**Manual changeover switch, 3-pole, 160 A**

**Who needs it**
- Workshops, farms and small clinics with mains and a standby generator. One person must move the load from one source to the other by hand, safely, in poor light.

**What it does**
- Positions I, O and II; always through O; the two sources never joined.
- Contacts open and close at a speed that does not depend on the hand.

**Ratings**
- 160 A, 415 V, 50/60 Hz, AC-33B, to IEC 60947-6-1
- Insulation 800 V, impulse 8 kV (8 mm clearance)
- Short-time current 8.5 kA
- Heat loss at 160 A: 15 W at most
- Indoors, -5 to +40 °C; front IP40

**Fit**
- At most 330 wide, 150 high and 200 mm deep over everything
- At most 5.5 kg, so that one fitter can hold it
- Flat mounting plate, M4 screws driven from the front; hole pattern free
- Both sources and the load connect by M8 cable lugs or flat bars up to 25 mm wide, tightened to 15 N m

**Use**
- Effort: 10 N m at most
- Withstands 15 N m when forced at the ends of its travel or when locked
- Locks at O with one to three padlocks, shackles 5 to 8 mm
- One changeover a week for 20 years, about 1,000 cycles
- If contacts weld, it must not show or lock O

**Business**
- 10,000 a year
- Factory cost: €120 at most
- A 4-pole version follows; the main case tools should serve both

---

**What the brief really asks**

There are three hard problems. Each pole must break 160 A cleanly, however slowly the hand turns. The two sources must be unable to meet. And an honest O must survive welded contacts and a 15 N m pull on the lock. Impulse 8 kV asks for 8 mm of air, which sets the pole pitch: at 35 mm, two 25 mm bars stand 10 mm apart.

**Two blocks side by side**

Each source gets its own three-pole block, with terminals at top and bottom. One above the other, two blocks 132 mm high need 264 mm against 150. One behind the other, two pole decks of 57.5 mm, 73.5 mm of mechanism and 50.6 mm of handle make 239 mm against 200. Side by side they take 296 mm of the 330, even with a fourth bay in each block. That bay stays empty here and serves the 4-pole version.

The bases screw directly to the plate. A 3 mm steel chassis of 296 x 132 mm would add 0.9 kg and bring the switch to 5.7 kg, over the limit.

**Two breaks per pole**

A hinged blade with one break would have to open 17 mm to equal two gaps of 8.5 mm. A rotor that carries a straight bridge opens both gaps in a swing of 36 degrees. The bridge is two copper bars of 7.6 x 4 mm at the tips, 61 mm² together, or 2.6 A/mm². They grip fixed blades 4 mm thick. The narrowest path is beside the blade's fixing screw: about 38 mm², or 4.2 A/mm² for a few millimetres.

One spring per rotor, shortened from 32.5 to 21 mm at 3.7 N/mm, gives about 43 N. The rotor floats 0.5 mm each way along its axis, so both bars press alike. At 8.5 kA each bar carries 4.25 kA, and the parallel currents add 2e-7 x 4250² / 0.008 x 0.06 = 27 N of grip. On opening, the bars sweep through three notched steel plates at each break, which split and cool the arc.

**Speed from springs, not from the hand**

Driving the rotors directly from the handle is simplest, but then a hesitant hand draws a long arc. Each block therefore has a toggle: a crank that swings 100 degrees between two compression springs. Each spring gives 111 N at the ends and 269 N at dead centre (26.1 N/mm over 4.25 and 10.3 mm), and the pair stores 2.3 J. One spring of twice the rate would store the same, but would push the pivot sideways with 538 N; two opposite springs cancel there.

The crank runs free for 64 degrees. Dead centre comes at 50, so the contacts rest until the springs have had 14 degrees to gather speed. The crank then strikes a ring on the rotor behind it, and two steel rods moving 8.3 mm in opposite directions turn the other two. Polyurethane buffers end the swing.

**Cams that hold one source open**

A single crank pin joined to both links would be cheaper, but it moves both sources at once. Instead each source has a cam on the handle shaft and a link with two cam rollers, one that closes and one that opens. At O both links are held open. A turn toward I moves only link I by 22 mm, while II's opening roller stays on a constant radius, but for a drop of 1 mm in the last 8 degrees. Past dead centre the other roller is almost free, so the cam hardly brakes the snap.

If contacts weld, the opening roller stops the handle short of O, by an estimated 15 to 23 degrees, and the lock bolt cannot enter its gate.

**Handle, stops and padlocks**

The handle has a knob 56 mm out on each side, so 10 N m means 89 N on each. At 65 mm it would mean only 77 N, but the upright handle would take 166 mm at I and II, against 150. A sprung roller in a four-lobed star marks the three positions. At each end a lug 23 mm from the axis meets a face of about 4 x 7 mm: 15 N m makes 640 N, or 22 N/mm².

At O a slide pulls out 15 mm and carries a bolt into a gate in the front. A 5 mm shackle lets it fall back to about 9.5 mm. The bolt then bears at a radius of about 17 mm, with 870 N on 2.6 x 9 mm, or 37 N/mm². A rib backs the gate there.

The hub's mark is a groove 4 mm wide in its rim, filled with white paint. A raised pointer would take 2 mm from the middle shackle and hold it to 6 mm. The position plate leaves an off sector of only 6 degrees to each side: with 22, a handle that welded contacts stop 15 degrees short would still point to off.

**Materials and processes at 10,000 a year**

Bases and rotors are pressed in glass-filled polyester (BMC), which does not soften and creep under hot contacts as a thermoplastic would. This asks for draft, and for slides to form the rotor's window. The intermediate housings are injection moulded in flame-retardant polyamide, the front in polycarbonate, with even walls and cored bosses.

The cost aim decides the tooling. One base mould, one housing mould and one cover mould each serve both sides, with housing and cover turned half round. Contacts, cams, links, levers and the carrier are blanked from sheet rather than machined. Drive rings and star are zinc die castings. Stepped pins are cold headed. Wear faces (cams, rollers, pivots, flange guides) are hardened; holes for pressed pins stay soft.

Screws, nuts, washers, threaded inserts, dowel pins, the slotted cross pin and the index roller are bought.

**Order of assembly**

Arc chutes go into the bases, then the rotors with their bars and springs. Nut holders and nuts drop in, and the fixed contacts are screwed down over them. The intermediate housings close the poles. Rods, rings and buffers follow, then each toggle as a finished cage between two flanges. A spacer hooks into both blocks, and blanks close their outer sides.

Star, shaft, cams, links and carrier are built up on the back of the centre plate, and this unit is screwed across both blocks with everything at O. Covers, position plate, hub, slide, handle and cap come last. The poles are not meant to be repaired: reaching them means taking all of this off again.

**Check against the brief**

- Size: met without the load links, 296 mm wide and 182 mm deep. The height is 132 mm at O, and 2 x (56 + 18.5) = 149 mm at I and II, where the handle stands upright.
- Mass: 4.8 kg without the load links; met only if they stay within the 0.7 kg left.
- Mounting: met. Four M4 screws per block at 70 x 100 mm are reached along grooves in the front.
- Terminals: met for M8 lugs and 25 mm bars that reach no more than 10 mm past the hole's centre; longer ones meet the chamber wall. Will the buyer accept bars drilled that near their end? The 15 N m is to be tested. The load side is missed: the installer has to link the two blocks' load terminals, and the links are not part of the switch. Three insulated copper links must be added to it; whether they fit the 0.7 kg and 3.5 W still free, and the 9 mm that 132 mm bases leave at each end of the 150, has to be worked out. The model below lacks these links, and must not be released without them.
- I-O-II without joining the sources: met by the cams' shape. With the handle at one end, the other source's link can slip about 1.6 mm, and its contacts rest until 14.6; to be confirmed on every unit.
- Speed independent of the hand: partly missed. Past dead centre the springs act alone, which is to be tested, but if they stall, the cam drives the rotors only part of the way closed. Its closing flank must give the link the full 22 mm by the end of the turn; the shape of that flank, and what it adds to the effort, have to be worked out. The model's cam lacks it, and must not be released without it.
- 8 kV and 800 V: open gaps are 8.5 mm each in a straight line, but only about 6 mm of air by way of the arc plates, with two gaps in series per pole; to be tested. The creepage distances for 800 V have to be worked out for each plastic.
- AC-33B breaking: to be tested.
- 8.5 kA: to be tested. Whether 43 N plus 27 N prevents welding is the main open risk; if not, the contact springs must be stronger.
- Heat: an estimated 0.15 milliohm a pole gives 160² x 0.00015 x 3 = 11.5 W without the load links; to be tested, at +40 °C too.
- IP40 front: to be tested; there are no gaskets.
- Effort: about 6 N m greased by estimate, but close to 10 if the grease is lost; to be tested, also at -5 °C, where grease stiffens.
- 15 N m at stops and lock: to be tested. The same pull against welded contacts loads the links and needs its own test.
- Padlocks: met on drawn sizes only. Three shackles of 8 mm take 24 of the window's 25.2 mm, and 8.1 mm are free between the slide and the hub's rim. Moulding tolerances can use up that 0.1 mm, so the slide must travel further before release.
- Welded contacts: O is neither reached nor lockable by geometry. The mark covers 4 degrees to each side and the off sector 6, so a handle that stops only 15 degrees short has its mark 5 clear of the sector; to be tested.
- 1,000 cycles: to be tested.
- Poor light: the white mark stands on a black hub; whether it reads well enough is to be tried.
- 4-pole version: met for bases and intermediate housings, which have the fourth bay.
- €120: not costed; parts, tools and assembly have to be added up before release. Shared moulds and blanked parts serve it.

design.py (build123d, millimetres) builds the pieces and their assembly, and ends with product, the parts list, where each made piece names the folder of its shop programs. Its other words: bodies: what moves as one, the first standing still; joins: how the copies of a body hold; joints: a tree, each at 0 in the pose drawn; flexible: thin and springy; stops: copies that meet at the end of a range; followers: pushed along until they touch; springs: their two ends; order: each copy with the way it comes from, and how far; show: about six seconds of the product at work; stands: false if it is held, hung or bolted down; mounted: what a wall, door or bench holds; yearly: how many are made in a year; spec: the ratings, loads, sizes and flows of such a product. Part 1 of 2:

FILE: design.py
"""Manual source changeover switch, 3 poles, 160 A: two load-break blocks, one handle for I - O - II."""
import math
from contextlib import contextmanager
from functools import cache

from build123d import *

# Pieces are drawn as on the panel: x to the right, y up, z out from the mounting plate.

CUT = Mode.SUBTRACT
DRAFT, CAST_DRAFT = 0.5, 2
WALL, PLAY, SLOT_PLAY, TIGHT = 2.5, 0.2, 0.3, 0.03

# Case
PITCH, BLOCK_X = 35, 77.5
BAYS = [(k - 1.5) * PITCH for k in range(4)]
POLES = BAYS[1:]  # the left bay stays empty
PARTITIONS = [-PITCH, 0, PITCH]
BLOCK_W, SIDE_H, END_W, BLOCK_H, BODY_H = 140, 95, 137.4, 131, 99
SEAM, TERMINAL_FACE, RIM, FACE, NOSE = 54, 68, 81, 126, 131
FLOOR, PLATFORM, DECK = 2.5, 6.5, 57.5
CHAMBER_W, CHAMBER_Y, LEAF, SKIRT_T = 29.6, 42, 1.4, 1.2
BAY_W, BAY_Y, POST_Z, NOTCH_W, TERMINAL_Y = 26.8, 46, 9, 15, 56.5
POCKET_Y, POCKET_Z = 56, 3
BARRIER_Y, BARRIER_D, BARRIER_SLIT = 60.3, 5, 2.6
MOUNT_Y, MOUNT_D, GROOVE_R = 50, 5.5, 4.8  # M4 panel screws at 70 x 100
MOUNTS = [(x, y) for x in (-PITCH, PITCH) for y in (-MOUNT_Y, MOUNT_Y)]
SHIELD_X, SHIELD_Z, SHIELD_D, SHIELD_DEPTH = 11.7, 4.6, 3.8, 8
KEYWAY_W, KEYWAY_Z, LIP_Z, MARK_X = 10.5, 58.5, SEAM - WALL, 7
SKIRT_H, SKIRT_Z, BLANK_H = 83, 32, 51.4
CASE_SCREWS = [(-PITCH, 0), (PITCH, 0), (0, -44), (0, 44)]
CASE_SEAT = DECK - 1

# Poles
PAD_Z, PAD_T, PAD_W, PAD_END, SNUG = 17, 4, 20, 65, 0.15  # pad for a cable lug M8
NECK, NECK_Y, BLADE_X, CONTACT_SCREW = (-1, 12.2), 49, 14.2, (7.5, 38)
BLADE_EDGE = [Vector(NECK[0], CHAMBER_Y - 1), Vector(5.6, 24)]  # its outer half is the arc runner
BLADE_WAY = (BLADE_EDGE[1] - BLADE_EDGE[0]).normalized()
BEVEL_EDGE = [BLADE_EDGE[1] - BLADE_WAY * 10.5, BLADE_EDGE[1] + BLADE_WAY * 4]
BEVELS = [(1.2, 1.2), (4, 0.5)]  # wide, high: a nose that centres the bars and a ramp that spreads them
HOLDER_LIP = 6.8
WASHER_D, WASHER_T, WASHER_H, NUT_AF, NUT_H = 18, 2, 2.6, 13, 6.8
ROTOR_SWING, ROTOR_D, FOOT_D, JOURNAL_D, KEY_W, KEY_D, FLOAT = 36, 25, 10, 21, 13, 20.6, 0.5
BAR_R, BAR_TIP, BAR_W, BAR_T, BAR_GAP, BAR_PIN_D = 32.5, 7.6, 12, 4, 3.6, 4
ROTOR_Z, BAR_Z, UPPER_BAR_Z, WINDOW_TOP, SWEEP = PLATFORM + FLOAT, PAD_Z - BAR_T, PAD_Z + BAR_GAP, 46, BAR_R + 1.5
CHUTE_W, CHUTE_H, CHUTE_L = 13, 33, 19.7
CHUTE_X, CHUTE_Y, CHUTE_Z = NECK[0] - PLAY - CHUTE_W / 2, CHAMBER_Y - 0.6, PAD_Z + PAD_T / 2
ARC_T, ARC_H, ARC_L, ARC_NOTCH, ARC_PLATES, VENT = 1.5, 29.4, 17.4, 20, [-2.7, 0.8, 4.3], (-9.8, -4)

# Rods and toggle
PIN_D, PIVOT_D, OUTPUT_D, SHEET, FLANGE_T, PLATE, OUTPUT_T = 5, 6, 8, 2, 2.5, 3, 5
ROD_R, ROD_Y, ROD_EDGES, ROD_END, ROD_Z = 13.5, 18, (-7.2, 6.2), 8, DECK + 0.1
RING_R, RING_T, RING_Z, EAR_R, EAR_D = 14.5, 5, ROD_Z + SHEET + PLAY, 18.5, 7.5
PEG_D, BUFFER_D, PEGS = 6, 16, [(x, y) for x in PARTITIONS for y in (-ROD_Y, ROD_Y)]
TOGGLE_X, CRANK_SWING, CRANK_R, OUTPUT_R, SEAT_X = POLES[0], 100, 13, 14.5, 43
FLANGE_Z, PILLAR_D, PILLAR_H, PILLAR_BORE, SPIGOT_D = RING_Z + RING_T + PLAY, 8, 24, 3.3, 5.5
TOGGLE_Z, TOP_FLANGE_Z = FLANGE_Z + FLANGE_T + PILLAR_H / 2, FLANGE_Z + FLANGE_T + PILLAR_H
PLATE_ZS, OUTPUT_Z = [FLANGE_Z + FLANGE_T + PLAY, TOP_FLANGE_Z - PLAY - PLATE], TOP_FLANGE_Z + FLANGE_T + 0.3
FLANGE_SCREWS = [(x, y) for x in (-PITCH, PITCH) for y in (-31, 31)]
LEVER_T, FORK_W, FORK_GAP, SHOULDER, TRUNNION_D = 2.5, 11, 5.6, 4, 4
DRIVE_PIN_L, DRIVE_PIN_Z, OUTPUT_L = 40, RING_Z + 0.1, 20
RUN_D, TIGHT_D, KNURL = PIN_D + PLAY, PIN_D - TIGHT, 0.08
ROD_TRAVEL = 2 * ROD_R * math.sin(math.radians(ROTOR_SWING / 2))

# Selector: cam and link of source I lie behind the carrier, those of source II before it
AXIS_X, TURN = TOGGLE_X, 90  # the handle stands midway between the two toggles
LINK_T, LINK_W, CAM_T, CARRIER_T, CARRIER_SCREW_Y = 4, 27.2, 4, 3, 30
CARRIER_Z = OUTPUT_Z + OUTPUT_T + 1.1 + LINK_T + PLAY
CARRIER_TOP = CARRIER_Z + CARRIER_T
LINK_ZS = [CARRIER_Z - PLAY - LINK_T, CARRIER_TOP + PLAY]
CAM_BACK, CAM_FRONT = LINK_ZS[0] - PLAY - CAM_T, LINK_ZS[1] + LINK_T + PLAY + CAM_T
BUSH_D, BUSH_L = 17, CAM_FRONT - CAM_BACK - 2 * CAM_T
ROLLER_D, ROLLER_H, AXLE_D, SHANK_D, HEAD_T = 16, 4, 7, 6, 1.4
ROLLERS = [(22.4, 0), (-44.6, 0), (62, -8)]  # on the open link: one closes, one opens, one guides
STROKE = 2 * OUTPUT_R * math.sin(math.radians(CRANK_SWING / 2))
OUTPUT_X, OUTPUT_Y = BLOCK_X - STROKE / 2, OUTPUT_R * math.cos(math.radians(CRANK_SWING / 2))
STAR_R, STAR_Z, STAR_TOP, JOURNAL = 38, CAM_FRONT + HEAD_T + 0.5, CAM_FRONT + 4.2, 20
LOBE_R, LOBE_AT, LOBE_TOP, INDEX_D, INDEX_END = 8.5, 9.7, STAR_TOP + 5, 8, 46
LUG_W, LUG_H, STOP_R, STOP_T, DOG = 6, 7.5, 25.3, 4, (5.5, 9.5, -2, 2)
SHAFT, SHAFT_Z, SHAFT_TOP, SHAFT_THREAD, CROSS_PIN_D, CROSS_PIN_Z = 10, CAM_BACK + 0.3, 168, 5, 3, STAR_TOP + 2.2
SOCKET, BROACHED, SHAFT_CORNER = SHAFT + 0.15, SHAFT + 0.1, 0.5
CENTRE_POSTS = [(x, y) for x in (-57, 57) for y in (-31, 31)]

# Front
COVER_W, NOSE_X, NOSE_H, CENTRE_W = BLOCK_X + BLOCK_W / 2, 136.7, 78.4, 131
COVER_SCREWS = [(x, y) for x in (12.3, 129.7) for y in (-43, 43)]
COVER_SEAT, COVER_POST, JOINT_X, CENTRE_Z = FACE - 2.7, 100, 0.5, FACE - 3
LOCK_AT, LOCK_D, LOCK_FLATS, LABEL_X, LABEL_H = (79, 27.8), 22, 19, 92, 46
DIAL_X, DIAL_Y, DIAL_T = (-64.2, 28.3), (-32.4, 38.2), 0.5
COLLAR_R, HUB_R, HUB_Z, HUB_TOP, NECK_R, BOSS = 12, 28, NOSE + 0.5, 146, 23.3, 16
SLIDE_W, SLIDE_T, SLIDE_TRAVEL, SLIDE_FOOT, SLIDE_SPRING_X, ABUTMENT = 30, 4, 15, -13.5, 10.4, 10.5
BOLT_W, BOLT_T, BOLT_Y, GATE_TOP, HASP_Y = 12, 2.6, 6.5, HUB_TOP - 5, 11.3
GATE_RIB, GATE_CORES = (-16, 16, 14.5, 19.5), [(s * 11.5, 18.7) for s in (-1, 1)]  # backs the gate where a thin shackle lets the bolt fall back
BOLT_SLOT = (-BOLT_W / 2 - PLAY, BOLT_W / 2 + PLAY, BOLT_Y - PLAY, BOLT_Y + BOLT_T + SLIDE_TRAVEL + PLAY)
GRIP_Z, GRIP_PARTING, GRIP_TOP, GRIP_SLANT = 162, 166, 181, -4.4
KNOB_X, KNOB_R, CAP_R, CAP_MARGIN = 56, 18.5, 29.3, 2.2  # upright, the handle stays within 150
CAP_Z, BARB_Z, CATCH_Z, HOOK_ROOT, BARB_W, CATCH = 165, 167.7, 168.2, 174.5, 5, (CAP_R - 3, CAP_R + 3.5, -4.5, 4.5)
GRIP_SEAT, GUIDE_TOP = SHAFT_TOP + 3, HUB_TOP + SLIDE_T + 0.4
SLIDE_SPRING_Z = (HUB_TOP + GUIDE_TOP) / 2
SEAL_NOTCH, SEAL_Z = (10.3, 12.5), HUB_TOP + 6.5
KNOBS = [Vector(s * KNOB_X, 0).rotate(Axis.Z, GRIP_SLANT) for s in (-1, 1)]

# Springs: wire, outside, active coils, free length, fitted length
CRANK_PIN = Vector(CRANK_R, 0).rotate(Axis.Z, CRANK_SWING / 2)
TOGGLE_WAY = CRANK_PIN - Vector(SEAT_X, 0)
TOGGLE_L, DEAD_CENTRE_L = TOGGLE_WAY.length, SEAT_X - CRANK_R
SEAT_AT = TOGGLE_L - PIN_D / 2 - SHEET
LOBE_XY = LOBE_AT / math.sqrt(2)
INDEX_R = LOBE_XY + math.sqrt((LOBE_R + INDEX_D / 2) ** 2 - LOBE_XY**2)
CONTACT_SPRING = (1, 7.5, 10, 32.5, WINDOW_TOP - UPPER_BAR_Z - BAR_T)
TOGGLE_SPRING = (2.5, 17, 5, 31.8, SEAT_AT - SHOULDER)
INDEX_SPRING = (1.1, 7.6, 9, 30.5, INDEX_END - INDEX_R - INDEX_D / 2)
SLIDE_SPRING = (0.4, 4.2, 14, 27, ABUTMENT - SLIDE_FOOT)

# Outlines of the stampings: corners (x, y, radius)
CONTACT_OUTLINE = [(BLADE_EDGE[1].X, BLADE_EDGE[1].Y, 0), (BLADE_X, BLADE_EDGE[1].Y, 2), (BLADE_X, CHAMBER_Y - 2.8, 2), (NECK[1], CHAMBER_Y - 0.8, 2), (NECK[1], NECK_Y, 2),
                   (PAD_W / 2, NECK_Y + 2.2, 2), (PAD_W / 2, PAD_END - 2, 0), (PAD_W / 2 - 2, PAD_END, 0), (2 - PAD_W / 2, PAD_END, 0), (-PAD_W / 2, PAD_END - 2, 0),
                   (-PAD_W / 2, BAY_Y + 1.5, 1.5), (NECK[0], BAY_Y + 1.5, 2), (BLADE_EDGE[0].X, BLADE_EDGE[0].Y, 0)]
BAR_HALF = [(BAR_TIP / 2, -BAR_R, 3.7), (BAR_TIP / 2, -17, 4), (BAR_W / 2, -12, 4), (BAR_W / 2, 12, 4), (BAR_TIP / 2, 17, 4), (BAR_TIP / 2, BAR_R, 3.7)]
ARC_HALF = [(ARC_H / 2, 0, 1), (ARC_H / 2, ARC_L, 1), (ARC_NOTCH / 2, ARC_L, 1), (ARC_NOTCH / 2, 8.4, 2), (1, 6, 1)]
ROD_NOTCH = [(x * (PIN_D + SLOT_PLAY) / 2, y, r) for x, y, r in ((-1, ROD_EDGES[0], 0.4), (-1, -1.6, 2.5), (1, -1.6, 2.5), (1, ROD_EDGES[0], 0.4))]
ROD_HALF = [*ROD_NOTCH[2:], *[(PITCH + x, y, r) for x, y, r in ROD_NOTCH], *[(PITCH + ROD_END, y, 1) for y in ROD_EDGES]]
CRANK_HALF = [(CRANK_R + 5.6, -6.2, 5), (CRANK_R + 5.6, 6.2, 5)]
OUTPUT_HALF = [(CRANK_R + 7, -7, 6), (CRANK_R + 7, 7, 6), (9.2, 7, 3), (9.2, OUTPUT_R + 9.2, 9)]
LEVER_HALF = [(0, DEAD_CENTRE_L - 4.5, 0), (FORK_GAP / 2, DEAD_CENTRE_L - 2, 2), (FORK_GAP / 2, TOGGLE_L + 2, 1), (FORK_W / 2, TOGGLE_L + 2, 1), (FORK_W / 2, SHOULDER, 0.3),
              (8.5, SHOULDER, 1), (8.5, -1, 2), (4, -5.3, 3)]
SEAT_OUTLINE = [(x, y, 6) for x, y in ((-8.5, -8.5), (8.5, -8.5), (8.5, 8.5), (-8.5, 8.5))]
SEAT_WINDOW = [(x * (FORK_W + 0.3) / 2, y * (LEVER_T + 0.3) / 2, 0) for x, y in ((-1, -1), (1, -1), (1, 1), (-1, 1))]
LINK_TAIL = ROLLERS[1][0] - ROLLER_D / 2
LINK_OUTLINE = [(LINK_TAIL, -LINK_W / 2, 12), (45, -LINK_W / 2, 10), (55, -16.2, 10), (OUTPUT_X + 9.2, -16.2, 10), (OUTPUT_X + 9.2, OUTPUT_R + 9.3, 8),
                (OUTPUT_X - 9.2, OUTPUT_R + 9.3, 8), (OUTPUT_X - 14, LINK_W / 2, 5), (LINK_TAIL, LINK_W / 2, 12)]
# The cam as (distance, angle, radius): low dwell, closing flank, high dwell, opening flank. Each flank starts gently, where the springs pull hardest,
CAM_CORNERS = [(15.2, -1.5, 15), (14.8, 33, 8.5), (25.6, 71, 54), (36.2, 95, 3), (45.3, 140, 36), (37.1, 191, 10.5), (18.4, 231, 24.5), (14.5, 254, 12.5), (16.5, 302, 13)]
CAM_OUTLINE = [(r * math.cos(math.radians(angle)), r * math.sin(math.radians(angle)), radius) for r, angle, radius in CAM_CORNERS]
CAM_WINDOW = [(x * BROACHED / 2, y * BROACHED / 2, SHAFT_CORNER) for x, y in ((-1, -1), (1, -1), (1, 1), (-1, 1))]
FLANGE_HALF = [(54, 16, 3), (41.5, 24.5, 3), (41.5, 37.5, 6), (28.5, 37.5, 6), (28.5, 24.5, 2), (-28.5, 24.5, 2), (-28.5, 37.5, 6), (-41.5, 37.5, 6), (-41.5, 24.5, 3), (-66, 10, 3)]
FLANGE_OUTLINE = FLANGE_HALF + [(x, -y, r) for x, y, r in FLANGE_HALF[::-1]]
CARRIER_OUTLINE = [(85, -37, 5), (85, 37, 5), (-85, 37, 5), (-117, 20, 5), (-117, -22, 5), (-85, -37, 5)]
CARRIER_SCREWS = [(x, y) for x in (-BLOCK_X, BLOCK_X) for y in (-CARRIER_SCREW_Y, CARRIER_SCREW_Y)]
PILOT_D, INSERT_D, BIG_CLEAR_D = 2.5, 4, 4.6


def symmetric(half):
    return half + [(-x, y, r) for x, y, r in half[::-1]]


def outline(corners):
    """The face inside corners (x, y, radius)."""
    with BuildSketch(mode=Mode.PRIVATE) as face:
        Polygon(*[c[:2] for c in corners], align=None)
        for x, y, radius in corners:
            if radius:
                fillet(face.vertices().sort_by_distance((x, y, 0))[0], radius)
    return face.sketch


def patch(x0, x1, y0, y1, mode=Mode.ADD):
    """A rectangle in the open sketch, by its sides."""
    with Locations(((x0 + x1) / 2, (y0 + y1) / 2)):
        Rectangle(abs(x1 - x0), abs(y1 - y0), mode=mode)


def circles(places, d, mode=Mode.ADD):
    with Locations(*places):
        Circle(d / 2, mode=mode)


def both_ends(xs):
    """Places along x, each also turned half round: the top and the bottom end of a bay."""
    return Locations(*[Location((x, 0, 0), turn) for x in xs for turn in (0, 180)])


@contextmanager
def extruded(z0, z1, mode=Mode.ADD, draft=DRAFT, true_at=None):
    """A sketch that is extruded from z0 to z1, narrowing by the draft; it has its drawn sizes at z0, or at true_at."""
    with BuildSketch(mode=Mode.PRIVATE) as sketch:
        yield sketch
    way, solids = Vector(0, 0, z1 - z0), []
    for face in sketch.faces():
        solid = Solid.extrude(Pos(0, 0, z0) * face, way)
        walls = [f for f in solid.faces() if abs(f.normal_at().Z) < 0.5]
        solids.append(solid.draft(walls, Plane((0, 0, z0 if true_at is None else true_at), z_dir=way), draft) if draft else solid)
    with Locations(Location()):
        add(solids, mode=mode)


def turned(profile):
    """A round piece from its half section (r, z)."""
    with BuildPart(mode=Mode.PRIVATE) as piece:
        with BuildSketch(Plane.XZ):
            Polygon(*profile, align=None)
        revolve(axis=Axis.Z)
    return piece.part


def barrier_grooves(xs):
    """Keyhole grooves for the phase barriers."""
    with both_ends(xs):
        circles([(0, BARRIER_Y)], BARRIER_D)
        patch(-BARRIER_SLIT / 2, BARRIER_SLIT / 2, BARRIER_Y, BLOCK_H / 2 + 2)


def shield_holes():
    """Holes for a terminal shield, in the posts behind each bay."""
    pins = [Pos(x + side * SHIELD_X, BLOCK_H / 2 - SHIELD_DEPTH, SHIELD_Z) * Rot(-90, 0, 0) * Solid.make_cylinder(SHIELD_D / 2, 40) for x in BAYS for side in (-1, 1)]
    return pins, [Rot(0, 0, 180) * pin for pin in pins]


def make_base():
    with BuildPart() as base:
        with extruded(0, SEAM, true_at=SEAM):
            Rectangle(BLOCK_W, SIDE_H)
            Rectangle(END_W, 118)
            Rectangle(END_W - 0.8, BLOCK_H)
        with extruded(SEAM, FLOOR, CUT):  # pole chambers
            with GridLocations(PITCH, 0, len(BAYS), 1):
                Rectangle(CHAMBER_W, 2 * CHAMBER_Y)
            circles(CASE_SCREWS[:2], 8, CUT)
        with extruded(FLOOR, PLATFORM):
            Rectangle(BLOCK_W - WALL, 2 * (CHUTE_Y - CHUTE_L - PLAY))
        with extruded(FLOOR, PAD_Z):  # seats of the fixed contacts
            with both_ends(BAYS):
                patch(NECK[0], CHAMBER_W / 2 + 1, SWEEP, CHAMBER_Y + 1)
        with extruded(PLATFORM, FLOOR, CUT, true_at=FLOOR):
            circles([(x, 0) for x in BAYS], FOOT_D + PLAY)
        with extruded(SEAM, PAD_Z + PAD_T - 0.5, CUT):  # terminal bays
            with both_ends(BAYS):
                patch(-BAY_W / 2, BAY_W / 2, BAY_Y, BLOCK_H)
            circles(MOUNTS, 9.4, CUT)
        with extruded(PAD_Z + PAD_T, POST_Z, CUT, true_at=SEAM):
            with both_ends(BAYS):
                patch(-BAY_W / 2, BAY_W / 2, POCKET_Y - 1, BLOCK_H)
        with extruded(PAD_Z + PAD_T, POCKET_Z, CUT, true_at=PAD_Z):  # pockets key the pads and the nut holders' ears
            with both_ends(BAYS):
                patch(-PAD_W / 2 - SNUG, PAD_W / 2 + SNUG, BAY_Y + 0.4, POCKET_Y)
        with extruded(POST_Z, 0, CUT, true_at=SEAM):
            with both_ends(BAYS):
                patch(-NOTCH_W / 2 - 0.4, NOTCH_W / 2 + 0.4, BAY_Y, BLOCK_H)
        with extruded(SEAM, PAD_Z, CUT, true_at=PAD_Z):  # ways through the end walls
            with both_ends(BAYS):
                patch(NECK[0] - SNUG, NECK[1] + SNUG, CHAMBER_Y - 2, NECK_Y + 2.5)
        with extruded(SEAM, PAD_Z + PAD_T + 1, CUT):  # vents
            with both_ends(BAYS):
                patch(VENT[0], 0, CHAMBER_Y - 2, BAY_Y + 2)
        with extruded(PAD_Z, PAD_Z - 11, CUT):
            with both_ends(BAYS):
                circles([CONTACT_SCREW], PILOT_D)
        with extruded(SEAM, SKIRT_Z, CUT):  # rebates for the side skirts
            with both_ends([0]):
                patch(BAYS[-1] + CHAMBER_W / 2 + LEAF, BLOCK_W, -SKIRT_H / 2, SKIRT_H / 2)
        with extruded(SEAM, 0, CUT):
            barrier_grooves(PARTITIONS)
            circles(MOUNTS, MOUNT_D)
        with extruded(SEAM, SEAM - 16, CUT):
            circles(CASE_SCREWS, PILOT_D)
        add([pin for row in shield_holes() for pin in row], mode=CUT)
    return base.part


def keyways(width, mode=Mode.ADD):
    """U-shaped openings for the hex key, over each terminal."""
    with both_ends(BAYS):
        with Locations((0, TERMINAL_Y + 10)):
            SlotCenterToCenter(20, width, rotation=90, mode=mode)


def blank_section(grow=0.0):
    """The plate and tongues that sit in a side opening of the housing, about the block's side face."""
    patch(-3 - grow, 10 * grow, -BLANK_H / 2 + PLAY - grow, BLANK_H / 2 - PLAY + grow)
    patch(-3 - grow, -1.7 + grow, -BLANK_H / 2 - 1.5 - grow, BLANK_H / 2 + 1.5 + grow)


def make_housing():
    side, cover_bosses = BLOCK_W / 2, [(BLOCK_X - x, y) for x, y in COVER_SCREWS]
    posts, pilots = [(0, -CARRIER_SCREW_Y), (0, CARRIER_SCREW_Y)], [(-4.5, 54.3), (4.5, -54.3)]
    with BuildPart() as housing:
        for z0, z1, high in ((SEAM, TERMINAL_FACE, BLOCK_H), (TERMINAL_FACE, RIM, BODY_H + 0.4)):
            with extruded(z0, z1, true_at=SEAM):
                Rectangle(BLOCK_W, SIDE_H)
                Rectangle(END_W, high)
        with extruded(RIM, DECK, CUT):  # trough for the mechanism
            Rectangle(BLOCK_W - 2 * WALL, BODY_H - 2 * WALL + 0.4)
            circles(MOUNTS, 2 * GROOVE_R + 4, CUT)
            with both_ends([0]), Locations((0, -28), (0, 28)):
                patch(side - 4.6, side, -2.3, 2.3, CUT)
        with extruded(DECK, COVER_POST, true_at=COVER_POST):
            circles(cover_bosses, 7.2)  # for the cover screws' inserts
        with extruded(DECK, RIM):
            for x, y in cover_bosses:
                patch(x - 1, x + 1, y, math.copysign(BODY_H / 2 - 1, y))
        with extruded(DECK, FLANGE_Z):
            circles(FLANGE_SCREWS, 2 * INSERT_D)
        with extruded(DECK, CARRIER_Z, true_at=CARRIER_Z):
            circles(posts, 8.5)  # for the carrier
        with extruded(DECK, CARRIER_Z - 1, true_at=CARRIER_Z):  # ribs against the links' thrust
            with Locations(*posts):
                Rectangle(28, 1.6)
        with extruded(DECK, FLANGE_Z + FLANGE_T - PLAY):  # pegs guide the rods, carry the buffers and dowel the flange
            circles(PEGS, PEG_D)
            circles(PEGS, PILOT_D, CUT)
        with extruded(SEAM, SKIRT_Z + PLAY):  # side skirts lap the base's wall
            with both_ends([0]):
                patch(side - SKIRT_T, side, -SKIRT_H / 2 + PLAY, SKIRT_H / 2 - PLAY)
        with extruded(SEAM, SEAM - 3):  # ribs lap the partitions
            with both_ends(BAYS):
                for s in (-1, 1):
                    patch(s * (CHAMBER_W / 2 - PLAY - 1.5), s * (CHAMBER_W / 2 - PLAY), 5, CHAMBER_Y - PLAY)
        with extruded(SEAM, PAD_Z + PAD_T + 1.5):  # tongues close the end walls but for a vent
            with both_ends(BAYS):
                patch(VENT[1], NECK[1], CHAMBER_Y + 0.4, BAY_Y - 0.4)
        with extruded(SEAM, CHUTE_Z + CHUTE_H / 2):  # ribs keep the arc chutes down
            with both_ends(BAYS):
                patch(-3.5, -1.3, BAR_R, CHAMBER_Y + 1)
        with extruded(SEAM, LIP_Z):  # lips and cheeks reach into the terminal bays
            with both_ends(BAYS):
                patch(-BAY_W / 2 + PLAY, BAY_W / 2 - PLAY, TERMINAL_Y - 1, BLOCK_H / 2)
        for depth, thick in ((6, 2.8), (10, 1.6)):
            with extruded(LIP_Z, SEAM - depth, true_at=SEAM):
                with both_ends(BAYS):
                    for s in (-1, 1):
                        patch(s * (BAY_W / 2 - thick), s * (BAY_W / 2 - PLAY), TERMINAL_Y - 1, BLOCK_H / 2)
        with extruded(LIP_Z, KEYWAY_Z, CUT):  # seams beside the keyways
            with both_ends(BAYS), GridLocations(2 * MARK_X, 0, 2, 1):
                patch(-0.3, 0.3, BLOCK_H / 2 - 0.4, BLOCK_H / 2 + 1)
        with extruded(LIP_Z, TERMINAL_FACE - WALL, CUT):  # coring
            with both_ends(BAYS):
                patch(-10.4, 10.4, MOUNT_Y - 0.5, BLOCK_H / 2 - 2)
                patch(-7.2, 7.2, MOUNT_Y - 1, BLOCK_H, CUT)
            with both_ends([0]):
                patch(-4, 4, MOUNT_Y - 0.5, BARRIER_Y - 4.5)
            circles(MOUNTS, 2 * GROOVE_R + 4, CUT)
            circles(pilots, 5.6, CUT)
        with extruded(TERMINAL_FACE, KEYWAY_Z, CUT):
            keyways(KEYWAY_W)
        with extruded(KEYWAY_Z, LIP_Z, CUT):
            keyways(KEYWAY_W - 1.2)
        with extruded(TERMINAL_FACE, SEAM, CUT, true_at=SEAM):
            barrier_grooves(PARTITIONS)
            with both_ends([0]), Locations((0, -BARRIER_Y), (0, BARRIER_Y)):
                circles([(side, 0)], BARRIER_D)
        with extruded(RIM, DECK + 1, CUT):
            circles(MOUNTS, 2 * GROOVE_R)
        with extruded(DECK + 1, SEAM, CUT, true_at=SEAM):
            circles(MOUNTS, MOUNT_D)
            circles([(x, 0) for x in BAYS], JOURNAL_D + PLAY)
            circles(CASE_SCREWS, 3.3)
        with extruded(DECK, CASE_SEAT, CUT, draft=0):
            circles(CASE_SCREWS, 6)
        with extruded(TERMINAL_FACE, TERMINAL_FACE - 8, CUT):  # pilot holes for a terminal shield
            circles(pilots, 2.6)
        with extruded(TERMINAL_FACE, TERMINAL_FACE - 0.2, CUT, draft=0):  # label fields
            with Locations((-PITCH - 7.3, -62.2), (-PITCH + 7.3, -62.2)):
                Rectangle(8.6, 5.2)
        with extruded(RIM, TERMINAL_FACE, CUT, true_at=TERMINAL_FACE):  # side openings
            with both_ends([0]), Locations((side, 0)):
                blank_section(PLAY)
        with extruded(FLANGE_Z, SEAM + 2, CUT, draft=0):
            circles(FLANGE_SCREWS, INSERT_D)
        with extruded(CARRIER_Z, CARRIER_Z - 15, CUT):
            circles(posts, 3.5)
        with extruded(SEAM, CARRIER_Z - 17, CUT):
            circles(posts, 4.4)
        with extruded(COVER_POST, COVER_POST - 9, CUT, draft=0):
            circles(cover_bosses, INSERT_D)
        with extruded(COVER_POST - 9, DECK - 0.5, CUT):
            circles(cover_bosses, INSERT_D)
    return housing.part


def make_side_blank():
    with BuildPart() as blank:
        with extruded(TERMINAL_FACE, RIM):
            blank_section()
    return blank.part


def make_spacer():
    gap = BLOCK_X - BLOCK_W / 2
    with BuildPart() as spacer:
        with extruded(RIM, 0):
            Rectangle(2 * gap - 2 * PLAY, BODY_H)
        with extruded(RIM, TERMINAL_FACE):  # lugs hook into both blocks
            with both_ends([0]), Locations(Location((gap, 0, 0), 180)):
                blank_section()
                patch(-1, 1, -BLANK_H / 2 + PLAY, BLANK_H / 2 - PLAY)
        for z0, z1 in ((0, RIM / 2 - 1), (RIM, RIM / 2 + 1)):  # cells on both sides of a web
            with extruded(z0, z1, CUT):
                with GridLocations(0, (BODY_H - 2.8) / 3, 1, 3):
                    Rectangle(2 * gap - 5, (BODY_H - 2.8) / 3 - 1.6)
        with extruded(RIM, TERMINAL_FACE + 2, CUT):
            Rectangle(2 * gap + 1, BLANK_H - 2 * WALL)
    return spacer.part


def make_nut_holder():
    """About the terminal screw's axis. It drops into its pocket from the front, and the pad shuts it in."""
    low, step, high = BAY_Y + 0.6 - TERMINAL_Y, POCKET_Y - 0.3 - TERMINAL_Y, PAD_END - 0.5 - TERMINAL_Y
    with BuildPart() as holder:
        with extruded(POST_Z, PAD_Z):
            patch(-12, 12, step, high)
            patch(-PAD_W / 2, PAD_W / 2, low, high)
        with extruded(POST_Z, POCKET_Z):  # ears behind the posts
            patch(-PAD_W / 2, PAD_W / 2, low, step)
        with extruded(POST_Z, 0):
            patch(-NOTCH_W / 2 + PLAY, NOTCH_W / 2 - PLAY, low, high)
        for z, top in ((POST_Z, high), (2, BLOCK_H / 2 - TERMINAL_Y)):
            with extruded(0, z, true_at=z):
                patch(-HOLDER_LIP, HOLDER_LIP, high - 2, top)
        with extruded(PAD_Z, PAD_Z - NUT_H, CUT, true_at=PAD_Z - NUT_H):
            RegularPolygon((NUT_AF + PLAY) / 2, 6, major_radius=False)
        with extruded(PAD_Z - NUT_H, 2, CUT):
            Circle(5)
        with extruded(PAD_Z, POST_Z + 2, CUT):  # coring
            circles([(-8.6, 4.8), (8.6, 4.8)], 3.2)
        with extruded(PAD_Z, POCKET_Z + 2, CUT):
            circles([(-7.1, -7), (7.1, -7)], 3.2)
    return holder.part


@cache
def rotor_window():
    """The half of the rotor's window that one slide forms, along -y from the rotor's axis."""
    with BuildPart() as core:
        with extruded(ROTOR_D + 10, 0, true_at=0):
            patch(-BAR_W / 2 - 0.1, BAR_W / 2 + 0.1, BAR_Z, WINDOW_TOP)
    return Rot(90, 0, 0) * core.part


def rotor_key(play=0.0):
    Circle((KEY_D + play) / 2)
    Rectangle(KEY_W + play, JOURNAL_D, mode=Mode.INTERSECT)


def make_rotor():
    """It floats along its axis both ways, so that the two bars press alike."""
    shoulder, key_z = SEAM - FLOAT, RING_Z - FLOAT
    with BuildPart() as rotor:
        with extruded(ROTOR_Z, shoulder, draft=0.6):
            Circle(ROTOR_D / 2)
        with extruded(ROTOR_Z, FLOOR + FLOAT + PLAY):
            Circle(FOOT_D / 2)
        with extruded(shoulder, key_z, draft=1):
            Circle(JOURNAL_D / 2)
        with extruded(key_z, FLANGE_Z - FLOAT, draft=CAST_DRAFT, true_at=RING_Z):
            rotor_key()
        add([rotor_window(), Rot(0, 0, 180) * rotor_window()], mode=CUT)
        with extruded(WINDOW_TOP + 1, WINDOW_TOP - 2, draft=0):  # peg for the spring
            Circle(2.5)
        with extruded(FLOOR, BAR_Z, CUT, true_at=BAR_Z):
            Circle((BAR_PIN_D + PLAY) / 2)
        with extruded(RING_Z + RING_T, WINDOW_TOP + 4, CUT):
            Circle(2.5)
    return rotor.part


def stamping(corners, thickness, holes=(), slots=(), windows=()):
    """A flat blank with round holes (x, y, d), slots (from, to, width) and windows (corners)."""
    with BuildPart() as blank:
        with BuildSketch():
            add(outline(corners))
            for x, y, d in holes:
                circles([(x, y)], d, CUT)
            for a, b, width in slots:
                SlotCenterPoint((Vector(a) + Vector(b)) / 2, b, width, mode=CUT)
            for window in windows:
                add(outline(window), mode=CUT)
        extrude(amount=thickness)
    return blank.part


def curved_slot(r, half, width):
    """Corners (x, y, radius) of a slot on the radius r, half degrees to each side of x, with round ends."""
    def corner(radius, angle, rounding, out=0.0):
        return (*tuple(Vector(radius, out).rotate(Axis.Z, angle))[:2], rounding)

    mid = math.cos(math.radians(half / 2))
    side = [corner((r + width / 2) / mid, half / 2, r + width / 2 - 0.1), corner(r + width / 2, half, width / 2 - 0.05, width / 2),
            corner(r - width / 2, half, width / 2 - 0.05, width / 2), corner((r - width / 2) / mid, half / 2, r - width / 2 - 0.1)]
    return side + [(x, -y, rounding) for x, y, rounding in side[::-1]]


GUIDE = curved_slot(CRANK_R, CRANK_SWING / 2 - 0.4, RUN_D)  # its ends stop the drive pins
CONTACT = (CONTACT_OUTLINE, PAD_T, [(0, TERMINAL_Y, 8.4), (*CONTACT_SCREW, 3.2)])
BAR = (symmetric(BAR_HALF), BAR_T, [(0, 0, BAR_PIN_D + PLAY)])
ARC_PLATE = (symmetric(ARC_HALF), ARC_T)
ROD = (symmetric(ROD_HALF), SHEET, [], [((x - ROD_TRAVEL / 2 - 1.5, 0), (x + ROD_TRAVEL / 2 + 1.5, 0), PEG_D + SLOT_PLAY) for x in (-PITCH / 2, PITCH / 2)])
DRIVE_HOLES = [(-CRANK_R, 0, TIGHT_D), (CRANK_R, 0, TIGHT_D)]
CRANK_PLATE = (symmetric(CRANK_HALF), PLATE, [(0, 0, PIVOT_D), *DRIVE_HOLES])
OUTPUT_CRANK = (symmetric(OUTPUT_HALF), OUTPUT_T, [(0, OUTPUT_R, OUTPUT_D - TIGHT), (0, 0, PIN_D), *DRIVE_HOLES])
LEVER = (symmetric(LEVER_HALF)[:-1], LEVER_T, [(0, 0, PIN_D)])
SEAT = (SEAT_OUTLINE, SHEET, [], [], [SEAT_WINDOW])
LINK = (LINK_OUTLINE, LINK_T, [(x, y, SHANK_D) for x, y in ROLLERS],
        [((-STROKE - 0.5, 0), (0.5, 0), BUSH_D + PLAY), ((OUTPUT_X, OUTPUT_Y - PLAY), (OUTPUT_X, OUTPUT_R + PLAY), OUTPUT_D + SLOT_PLAY)])
CAM = (CAM_OUTLINE, CAM_T, [], [], [CAM_WINDOW])
FLANGE = (FLANGE_OUTLINE, FLANGE_T, [(TOGGLE_X, 0, PIVOT_D + PLAY), *[(TOGGLE_X + s * SEAT_X, 0, TRUNNION_D + PLAY) for s in (-1, 1)], *[(x, y, SPIGOT_D) for x, y in FLANGE_SCREWS],
                                     *[(x, y, PEG_D + 0.1) for x, y in PEGS]], [], [[(TOGGLE_X + s * x, s * y, r) for x, y, r in GUIDE] for s in (-1, 1)])
CARRIER_WAYS = [(*ROLLERS[2], ROLLER_D + PLAY), (OUTPUT_X, (OUTPUT_Y + OUTPUT_R) / 2, OUTPUT_R - OUTPUT_Y + OUTPUT_D + 1.2)]  # for the guide roller and the output pin
CARRIER = (CARRIER_OUTLINE, CARRIER_T, [(AXIS_X, 0, BUSH_D + PLAY), *[(x, y, BIG_CLEAR_D) for x, y in CARRIER_SCREWS + CENTRE_POSTS]],
           [((AXIS_X + s * (x - 0.5), s * y), (AXIS_X + s * (x + STROKE + 0.5), s * y), width) for s in (-1, 1) for x, y, width in CARRIER_WAYS])


def make_fixed_contact():
    """Terminal pad and blade in one, about the rotor's axis."""
    with BuildPart() as contact:
        add(stamping(*CONTACT))
        with BuildSketch(Plane(BEVEL_EDGE[0], x_dir=BLADE_WAY.rotate(Axis.Z, 90), z_dir=BLADE_WAY)):
            for wide, high in BEVELS:
                for z, s in ((0, 1), (PAD_T, -1)):
                    Polygon(*[(0, z), (wide, z), (0, z + s * high)][::s], align=None)
        extrude(amount=(BEVEL_EDGE[1] - BEVEL_EDGE[0]).length, mode=CUT)
    return contact.part


def make_moving_bar():
    return stamping(*BAR)


def make_arc_plate():
    return stamping(*ARC_PLATE)


def make_rod():
    return stamping(*ROD)


def make_crank_plate():
    return stamping(*CRANK_PLATE)


def make_output_crank():
    return stamping(*OUTPUT_CRANK)


def make_cam():
    return stamping(*CAM)


def make_toggle_lever():
    return stamping(*LEVER)


def make_spring_seat():
    return stamping(*SEAT)


def make_link():
    return stamping(*LINK)


def make_flange():
    return stamping(*FLANGE)


def make_carrier():
    return stamping(*CARRIER)


def pin_profile(z, *steps):
    """The half section of a pin that starts at z, from its steps (diameter, length); both ends have a lead."""
    profile, lead = [], 0.4
    for d, length in steps:
        profile += [(d / 2, z), (d / 2, z + length)]
        z += length
    (r0, z0), *middle, (r1, z1) = profile
    return [(0, z0), (r0 - lead, z0), (r0, z0 + lead), *middle, (r1, z1 - lead), (r1 - lead, z1), (0, z1)]


BAR_PIN_PROFILE = [(0, -7), (BAR_PIN_D / 2, -7), (BAR_PIN_D / 2, 0), (3.5, 0), (3.5, BAR_GAP), (BAR_PIN_D / 2, BAR_GAP), (BAR_PIN_D / 2, 11), (0, 11)]
ROLLER_PIN_PROFILE = pin_profile(-LINK_T, (SHANK_D + TIGHT, LINK_T), (AXLE_D, ROLLER_H + PLAY), (AXLE_D + 3, HEAD_T))
PIVOT_PROFILE = pin_profile(FLANGE_Z + 0.1, (PIVOT_D + TIGHT, PLATE_ZS[0] + PLATE - FLANGE_Z - 0.1), (PIVOT_D + 2, PLATE_ZS[1] - PLATE_ZS[0] - PLATE),
                            (PIVOT_D + TIGHT, OUTPUT_Z - PLATE_ZS[1]), (PIN_D + TIGHT, OUTPUT_T))  # each plate is pressed to a shoulder
LEVER_ARM = (PILLAR_H - LEVER_T) / 2 - 0.1
LEVER_PIN_PROFILE = pin_profile(-PILLAR_H / 2 - FLANGE_T, (TRUNNION_D, FLANGE_T + 0.1), (PIN_D + 1, LEVER_ARM), (PIN_D + KNURL, LEVER_T), (PIN_D - 0.1, LEVER_ARM),
                                (TRUNNION_D, FLANGE_T + 0.1))  # the lever sits on a knurl
SPIGOT = (SPIGOT_D + KNURL, FLANGE_T - PLAY)
PILLAR_PROFILE = pin_profile(-SPIGOT[1], SPIGOT, (PILLAR_D, PILLAR_H), SPIGOT)  # knurled spigots are pressed into the flanges
ROLLER_BORE, EDGE_BREAK = AXLE_D + 0.1, 0.3


def sleeve_profile(bore, d, length):
    return [(bore / 2, 0), (d / 2 - EDGE_BREAK, 0), (d / 2, EDGE_BREAK), (d / 2, length - EDGE_BREAK), (d / 2 - EDGE_BREAK, length), (bore / 2, length)]


def make_bar_pin():
    return turned(BAR_PIN_PROFILE)


def make_roller_pin():
    return turned(ROLLER_PIN_PROFILE)


def make_pivot_pin():
    return turned(PIVOT_PROFILE)


def make_lever_pin():
    return turned(LEVER_PIN_PROFILE)


def make_roller():
    return turned(sleeve_profile(ROLLER_BORE, ROLLER_D, ROLLER_H))


def make_pillar():
    with BuildPart() as pillar:
        add(turned(PILLAR_PROFILE))
        Hole(PILLAR_BORE / 2)
    return pillar.part


def make_bush():
    with BuildPart() as bush:
        add(turned(sleeve_profile(SHAFT, BUSH_D, BUSH_L)))
        with extruded(0, BUSH_L, CUT, draft=0):
            RectangleRounded(BROACHED, BROACHED, SHAFT_CORNER)
    return bush.part


def make_ring(bore, d, high):
    return turned([(bore / 2, 0), (d / 2, 0), (d / 2, high), (bore / 2, high)])


def make_buffer():
    """Polyurethane of 95 Shore A."""
    return make_ring(PEG_D, BUFFER_D, RING_T)


def arc_frame_room():
    with BuildPart(mode=Mode.PRIVATE) as room:
        with extruded(0, CHUTE_L):
            patch(1.4 - CHUTE_W / 2, CHUTE_W / 2 + 1, 3 - CHUTE_H / 2, CHUTE_H / 2 - 3)
    return room.part


def make_arc_frame():
    """A channel that is open toward the blade; z runs from the vent end toward the rotor."""
    with BuildPart() as frame:
        with extruded(0, CHUTE_L):
            Rectangle(CHUTE_W, CHUTE_H)
        add(arc_frame_room(), mode=CUT)
        with extruded(0, ARC_L + PLAY, CUT, true_at=ARC_L):
            with Locations(*[(x, 0) for x in ARC_PLATES]):
                Rectangle(ARC_T + PLAY, ARC_H + PLAY)
        with extruded(CHUTE_L, CHUTE_Y - SWEEP, CUT):  # way for the bars
            Rectangle(CHUTE_W + 2, ARC_NOTCH)
    return frame.part


def ring_bore():
    with BuildPart(mode=Mode.PRIVATE) as bore:
        with extruded(0, RING_T, draft=CAST_DRAFT):
            rotor_key(0.1)
    return bore.part


def make_drive_ring():
    """The drive pins run free until well past dead centre, and then strike it; its ears end the swing on the buffers."""
    free = (CRANK_SWING - ROTOR_SWING) / 2
    with BuildPart() as ring:
        with extruded(0, RING_T, draft=1):
            Circle(RING_R)
            with both_ends([0]):
                add(outline(curved_slot(CRANK_R, free - 0.8, PIN_D + 2 * PLAY)), mode=CUT)
            SlotCenterToCenter(2 * EAR_R, EAR_D, rotation=90)
        with extruded(0, -SHEET - 0.1, draft=0):
            circles([(0, -ROD_R), (0, ROD_R)], PIN_D)
        add(ring_bore(), mode=CUT)
    return ring.part


def star_socket():
    with BuildPart(mode=Mode.PRIVATE) as socket:
        with extruded(CAM_FRONT, HUB_Z, draft=1, true_at=HUB_Z):
            RectangleRounded(SOCKET, SOCKET, SHAFT_CORNER)
    return socket.part


def make_star(drilled=True):
    """The index roller stands on its disc and is drawn into the valleys between the lobes."""
    with BuildPart() as star:
        with extruded(STAR_Z, STAR_TOP, draft=1):
            Circle(STAR_R)
            patch(STAR_R - 0.5, STAR_R + 1, -9, 9, CUT)  # flat for the gate
        with extruded(STAR_Z, CAM_FRONT, draft=1):
            Circle(JOURNAL / 2)
        with extruded(STAR_TOP, LOBE_TOP, draft=1):
            with PolarLocations(LOBE_AT, 4, 45):
                Circle(LOBE_R)
            patch(-JOURNAL / 2 - 4, 0, -LUG_W / 2, LUG_W / 2)
        with extruded(LOBE_TOP, HUB_Z, draft=1, true_at=NOSE):
            Circle(JOURNAL / 2)
        with extruded(STAR_TOP, STAR_TOP + LUG_H, draft=1):  # stop lug
            patch(-STOP_R, -JOURNAL / 2 - 3.2, -LUG_W / 2, LUG_W / 2)
        with extruded(HUB_Z, HUB_Z + 3, draft=1):  # a dog lets the hub on one way only
            patch(*DOG)
        with extruded(STAR_Z, LOBE_TOP - 2, CUT, CAST_DRAFT):  # coring
            with PolarLocations(JOURNAL / 2 + 3.3, 4, 45):
                Circle(2.7)
        add(star_socket(), mode=CUT)
        if drilled:
            with Locations((0, 0, CROSS_PIN_Z)):
                Cylinder(CROSS_PIN_D / 2, 2 * STOP_R, rotation=(90, 0, 0), mode=CUT)
    return star.part


SHAFT_TAP, SHAFT_DRILL, SHAFT_CORE_D = 12, 16, 4.2


def make_shaft():
    with BuildPart() as shaft:
        with BuildSketch():
            RectangleRounded(SHAFT, SHAFT, SHAFT_CORNER)
        extrude(amount=SHAFT_TOP - SHAFT_Z)
        for end in shaft.faces().filter_by(Plane.XY):
            with Locations(end):
                CounterBoreHole(SHAFT_CORE_D / 2, SHAFT_THREAD / 2, SHAFT_TAP, SHAFT_DRILL)
        with Locations((0, 0, CROSS_PIN_Z - SHAFT_Z)):
            Cylinder(CROSS_PIN_D / 2, SHAFT, rotation=(90, 0, 0), mode=CUT)
    return shaft.part


def make_centre_plate():
    inside, channel = NOSE - WALL, INDEX_D / 2 + SNUG
    with BuildPart() as plate:
        with extruded(CENTRE_Z, NOSE):
            Rectangle(CENTRE_W, NOSE_H - 2 * PLAY)
        with extruded(CENTRE_Z, inside, CUT):
            Rectangle(CENTRE_W - 2 * WALL, NOSE_H - 2 * WALL)
        with extruded(NOSE, NOSE - 0.2, CUT, draft=0):
            patch(-64.5, 64.5, -36.3, DIAL_Y[1] + 0.3)
        with extruded(NOSE - 0.2, NOSE - DIAL_T, CUT, draft=0):
            patch(DIAL_X[0] - 0.1, 62.8, DIAL_Y[0] - 0.1, DIAL_Y[1] + 0.1)
        with extruded(inside, CARRIER_TOP, true_at=CARRIER_TOP):
            circles(CENTRE_POSTS, 8.6)
        for depth, reach in ((STAR_TOP + 0.6, CENTRE_W), (CARRIER_TOP, 12)):  # ribs from post to post, deepest at the posts
            with extruded(inside, depth):
                x, y = CENTRE_POSTS[-1]
                with Locations(*CENTRE_POSTS):
                    Rectangle(reach, reach)
                Rectangle(2 * x + 2, 2 * y + 2, mode=Mode.INTERSECT)
                Rectangle(2 * x - 2, 2 * y - 2, mode=CUT)
        with extruded(inside, STAR_TOP + 0.3, true_at=STAR_TOP + LUG_H):  # end stops for the star's lug, and the index roller's channel
            with Locations((AXIS_X, 0)):
                Circle(STOP_R)
                Circle(STOP_R - STOP_T, mode=CUT)
                patch(-30, LUG_W / 2, -30, 30, CUT)
                patch(LOBE_AT + LOBE_R - 0.1, INDEX_END + 2, -channel - 2, channel + 2)
                patch(0, INDEX_END, -channel, channel, CUT)
        with extruded(inside, LOBE_TOP + 0.3, true_at=LOBE_TOP):  # bearing
            circles([(AXIS_X, 0)], JOURNAL + 5)
        with extruded(NOSE - DIAL_T, GATE_TOP):  # collar with a buttressed gate for the padlock bolt at O
            with Locations((AXIS_X, 0)):
                Circle(STOP_R)
                Circle(STOP_R - STOP_T, mode=CUT)
                patch(-30, 30, -30, 0, CUT)
                Circle(COLLAR_R + 3)
                patch(*GATE_RIB)
                circles(GATE_CORES, 3.2, CUT)
                patch(-BOLT_W / 2 - 3, BOLT_W / 2 + 3, 0, STOP_R - STOP_T)
                Circle(COLLAR_R, mode=CUT)
                patch(-BOLT_W / 2 - PLAY, BOLT_W / 2 + PLAY, 0, 30, CUT)
        with extruded(LOBE_TOP, NOSE, CUT, true_at=NOSE):
            circles([(AXIS_X, 0)], JOURNAL + 0.3)
        with extruded(CARRIER_TOP, inside, CUT):
            circles(CENTRE_POSTS, 3.6)
    return plate.part


def cover_shape():
    with BuildPart(mode=Mode.PRIVATE) as shape:
        with extruded(RIM, FACE, true_at=(RIM + FACE) / 2):
            patch(-5, COVER_W, -BODY_H / 2, BODY_H / 2)
    return shape.part


def lock_outline():
    with Locations(LOCK_AT):
        Circle(LOCK_D / 2 + 0.3)
        Rectangle(LOCK_D + 2, LOCK_FLATS + 0.6, mode=Mode.INTERSECT)

def make_cover():
    """The right half of the front housing; the left is the same, turned half round."""
    grooves = [(BLOCK_X + x, y) for x, y in MOUNTS]
    window = CENTRE_W / 2 + 0.8
    with BuildPart() as cover:
        add(cover_shape())
        with extruded(FACE, NOSE):
            patch(window, NOSE_X, -NOSE_H / 2, NOSE_H / 2)
        with extruded(RIM, FACE - WALL, CUT, true_at=(RIM + FACE) / 2):
            patch(-10, COVER_W - WALL, WALL - BODY_H / 2, BODY_H / 2 - WALL)
            circles(grooves, 2 * GROOVE_R + 4, CUT)
        with extruded(FACE - WALL, NOSE - WALL, CUT):
            patch(window + WALL, NOSE_X - WALL, WALL - NOSE_H / 2, NOSE_H / 2 - WALL)
        with extruded(FACE - WALL, COVER_POST, true_at=COVER_POST):  # screw tubes
            circles(COVER_SCREWS, 6.6)
            for x, y in COVER_SCREWS:
                patch(x - 0.6, x + 0.6, y, y * 1.11)
        with extruded(FACE - WALL, COVER_SEAT - 2.2, draft=0):
            circles(COVER_SCREWS, 9.6)
        with extruded(FACE, COVER_SEAT - 3, CUT, true_at=CENTRE_Z):
            patch(-10, CENTRE_W / 2 + 0.3, -NOSE_H / 2 - 0.1, NOSE_H / 2 + 0.1)
        with extruded(RIM, FACE, CUT, true_at=RIM):  # joint of the halves
            patch(-10, JOINT_X, -BODY_H, BODY_H)
        with extruded(FACE, RIM, CUT, true_at=RIM):
            circles(grooves, 2 * GROOVE_R)
        with extruded(FACE, COVER_SEAT, CUT, draft=0):
            circles(COVER_SCREWS, 6.9)
        with extruded(FACE, FACE - 1.2, CUT, draft=0):  # notches for a seal
            for x, y in COVER_SCREWS:
                patch(x, x + math.copysign(4.5, BLOCK_X - x), y - 0.6, y + 0.6)
        with extruded(COVER_POST, COVER_SEAT, CUT, true_at=COVER_SEAT):
            circles(COVER_SCREWS, 3.3)
        with extruded(NOSE, NOSE - 0.8, CUT, draft=0):  # break-out for a key lock
            lock_outline()
            offset(amount=-0.8, mode=CUT)
        with extruded(FACE - WALL, NOSE - 1.4, CUT):  # it hangs on a web of 0.6
            lock_outline()
        with extruded(NOSE, NOSE - 0.2, CUT, draft=0):
            patch(LABEL_X, NOSE_X + 1, -LABEL_H / 2, LABEL_H / 2)
        with extruded(NOSE, NOSE - 0.5, CUT, draft=0):
            for y in (-18, 18):
                patch(LABEL_X, NOSE_X + 1, y - 0.5, y + 0.5)
    return cover.part


DIAL_CUT = [(4, DIAL_Y[1], 0), (2.8, 26.7, 0), (9.5, 25.2, 0), (19, 19, 0), (25.2, 9.2, 0), (26.7, -2.3, 0), (17, -2.3, 0), (17, -17, 12)]  # the first two bound the off sector, 6 degrees to each side
DIAL_OUTLINE = [(DIAL_X[0], DIAL_Y[0], 1), *[(AXIS_X + x, y, r) for x, y, r in symmetric([(-27.7, DIAL_Y[0], 0), (-27.7, -22, 0)])], (DIAL_X[1], DIAL_Y[0], 1),
                (DIAL_X[1], DIAL_Y[1], 1), *[(AXIS_X + x, y, r) for x, y, r in symmetric(DIAL_CUT)], (DIAL_X[0], DIAL_Y[1], 1)]


def make_position_plate():
    return stamping(DIAL_OUTLINE, DIAL_T)


def make_hub():
    with BuildPart() as hub:
        with extruded(HUB_Z, HUB_TOP, draft=1):
            Circle(HUB_R)
        fillet(hub.edges().sort_by(Axis.Z)[-1], 3)
        with extruded(HUB_TOP, GRIP_Z, draft=1):
            Circle(NECK_R)
            Circle(NECK_R - 2.2, mode=CUT)
            patch(-SLIDE_W / 2 - PLAY, SLIDE_W / 2 + PLAY, 0, HUB_R, CUT)
        with extruded(HUB_Z, HUB_TOP - WALL, CUT, 1):  # hollow from the back
            Circle(HUB_R - 2)
            patch(0.1 - BOSS / 2, BOSS / 2 - 0.1, 0.1 - BOSS / 2, BOLT_Y - PLAY - 0.1, CUT)
        with extruded(HUB_Z, HUB_Z + 3.3, CUT):  # notch for the dog
            patch(0, BOSS, DOG[2] - PLAY, DOG[3] + PLAY)
        with extruded(HUB_TOP, GUIDE_TOP):  # guide, as long as the feet travel, and spring abutments
            patch(-BOSS / 2, BOSS / 2, SLIDE_FOOT - 4, ABUTMENT)
            patch(-SLIDE_SPRING_X - 2, SLIDE_SPRING_X + 2, ABUTMENT, ABUTMENT + 2)
            patch(*BOLT_SLOT, CUT)
            patch(2 - BOSS / 2, BOSS / 2 - 2, -BOSS / 2, -HUB_R, CUT)
        with extruded(HUB_TOP - WALL, GATE_TOP + 0.5, draft=0):  # pad that backs the bolt
            Circle(HUB_R - 1)
            with Locations((0, BOLT_Y - 1)):
                Rectangle(BOLT_W + 8, HUB_R, align=(Align.CENTER, Align.MIN), mode=Mode.INTERSECT)
        with extruded(GATE_TOP, HUB_TOP, CUT, true_at=HUB_TOP):
            patch(*BOLT_SLOT)
        with extruded(HUB_Z, GRIP_Z, CUT, true_at=HUB_TOP + SLIDE_T):
            Rectangle(SOCKET, SOCKET)
        for z, y in ((HUB_Z, HUB_R - 0.8), (HUB_TOP - 2, HUB_R - 2.5)):  # mark, filled with white: down the rim and over its rounded edge
            with extruded(HUB_TOP, z, CUT):
                patch(-2, 2, y, HUB_R + 1)
    return hub.part


def hasp_room():
    """The room behind the cross bar, on both sides of the bolt's root."""
    with BuildPart(mode=Mode.PRIVATE) as room:
        with extruded(HUB_TOP, GUIDE_TOP + PLAY):
            for s in (-1, 1):
                patch(s * BOLT_W / 2, s * (SLIDE_SPRING_X + 2.2), BOLT_Y, HASP_Y + 1)
    return room.part


def make_padlock_slide():
    """Pulled out, its window takes three shackles of up to 8."""
    half, top, arm = SLIDE_W / 2, NECK_R - 0.1, SLIDE_SPRING_X + 2.2
    with BuildPart() as slide:
        with extruded(HUB_TOP, HUB_TOP + SLIDE_T):  # feet for the springs, and the bolt's root
            add(outline(symmetric([(half - 2.2, SLIDE_FOOT - 2.4, 0), (half, SLIDE_FOOT, 0), (half, 0, 0)])))
            patch(-arm, arm, SLIDE_FOOT, 1, CUT)
            patch(-BOSS / 2 - PLAY, BOSS / 2 + PLAY, -HUB_R, 0, CUT)
            patch(-BOLT_W / 2, BOLT_W / 2, BOLT_Y, HASP_Y)
        with extruded(HUB_TOP, GRIP_Z - PLAY):  # head
            with Locations((0, top - 1)):
                RectangleRounded(40, 2, 0.8, rotation=GRIP_SLANT)
            for s in (-1, 1):
                patch(s * arm, s * half, SLIDE_FOOT, top - 0.8 - s)
            patch(-half, half, BOSS / 2 + PLAY, HASP_Y)
        add(hasp_room(), mode=CUT)
        with extruded(HUB_TOP, HUB_Z + 0.5):  # bolt
            patch(-BOLT_W / 2, BOLT_W / 2, BOLT_Y, BOLT_Y + BOLT_T)
        with extruded(HUB_TOP, SEAL_Z, CUT):  # notch for a seal
            patch(*SEAL_NOTCH, top - 4, top + 2)
    return slide.part


def grip_outline(inset=0.0):
    """The two arms in plan: an S-shaped edge and the same turned half round."""
    with BuildLine(mode=Mode.PRIVATE) as edge:
        crest = (-12, 25.8)
        left = TangentArc(crest, (-KNOB_X, 20.6), tangent=(-1, 0))
        right = TangentArc(crest, (18, 20.7), tangent=(1, 0))
        waist = TangentArc(right @ 1, (KNOB_X, 12), tangent=right % 1)
        Line(waist @ 1, -(left @ 1))
    with BuildSketch(mode=Mode.PRIVATE) as plan:
        make_face([*edge.edges(), *[e.rotate(Axis.Z, 180) for e in edge.edges()]])
        if inset:
            offset(amount=-inset)
    return plan.sketch
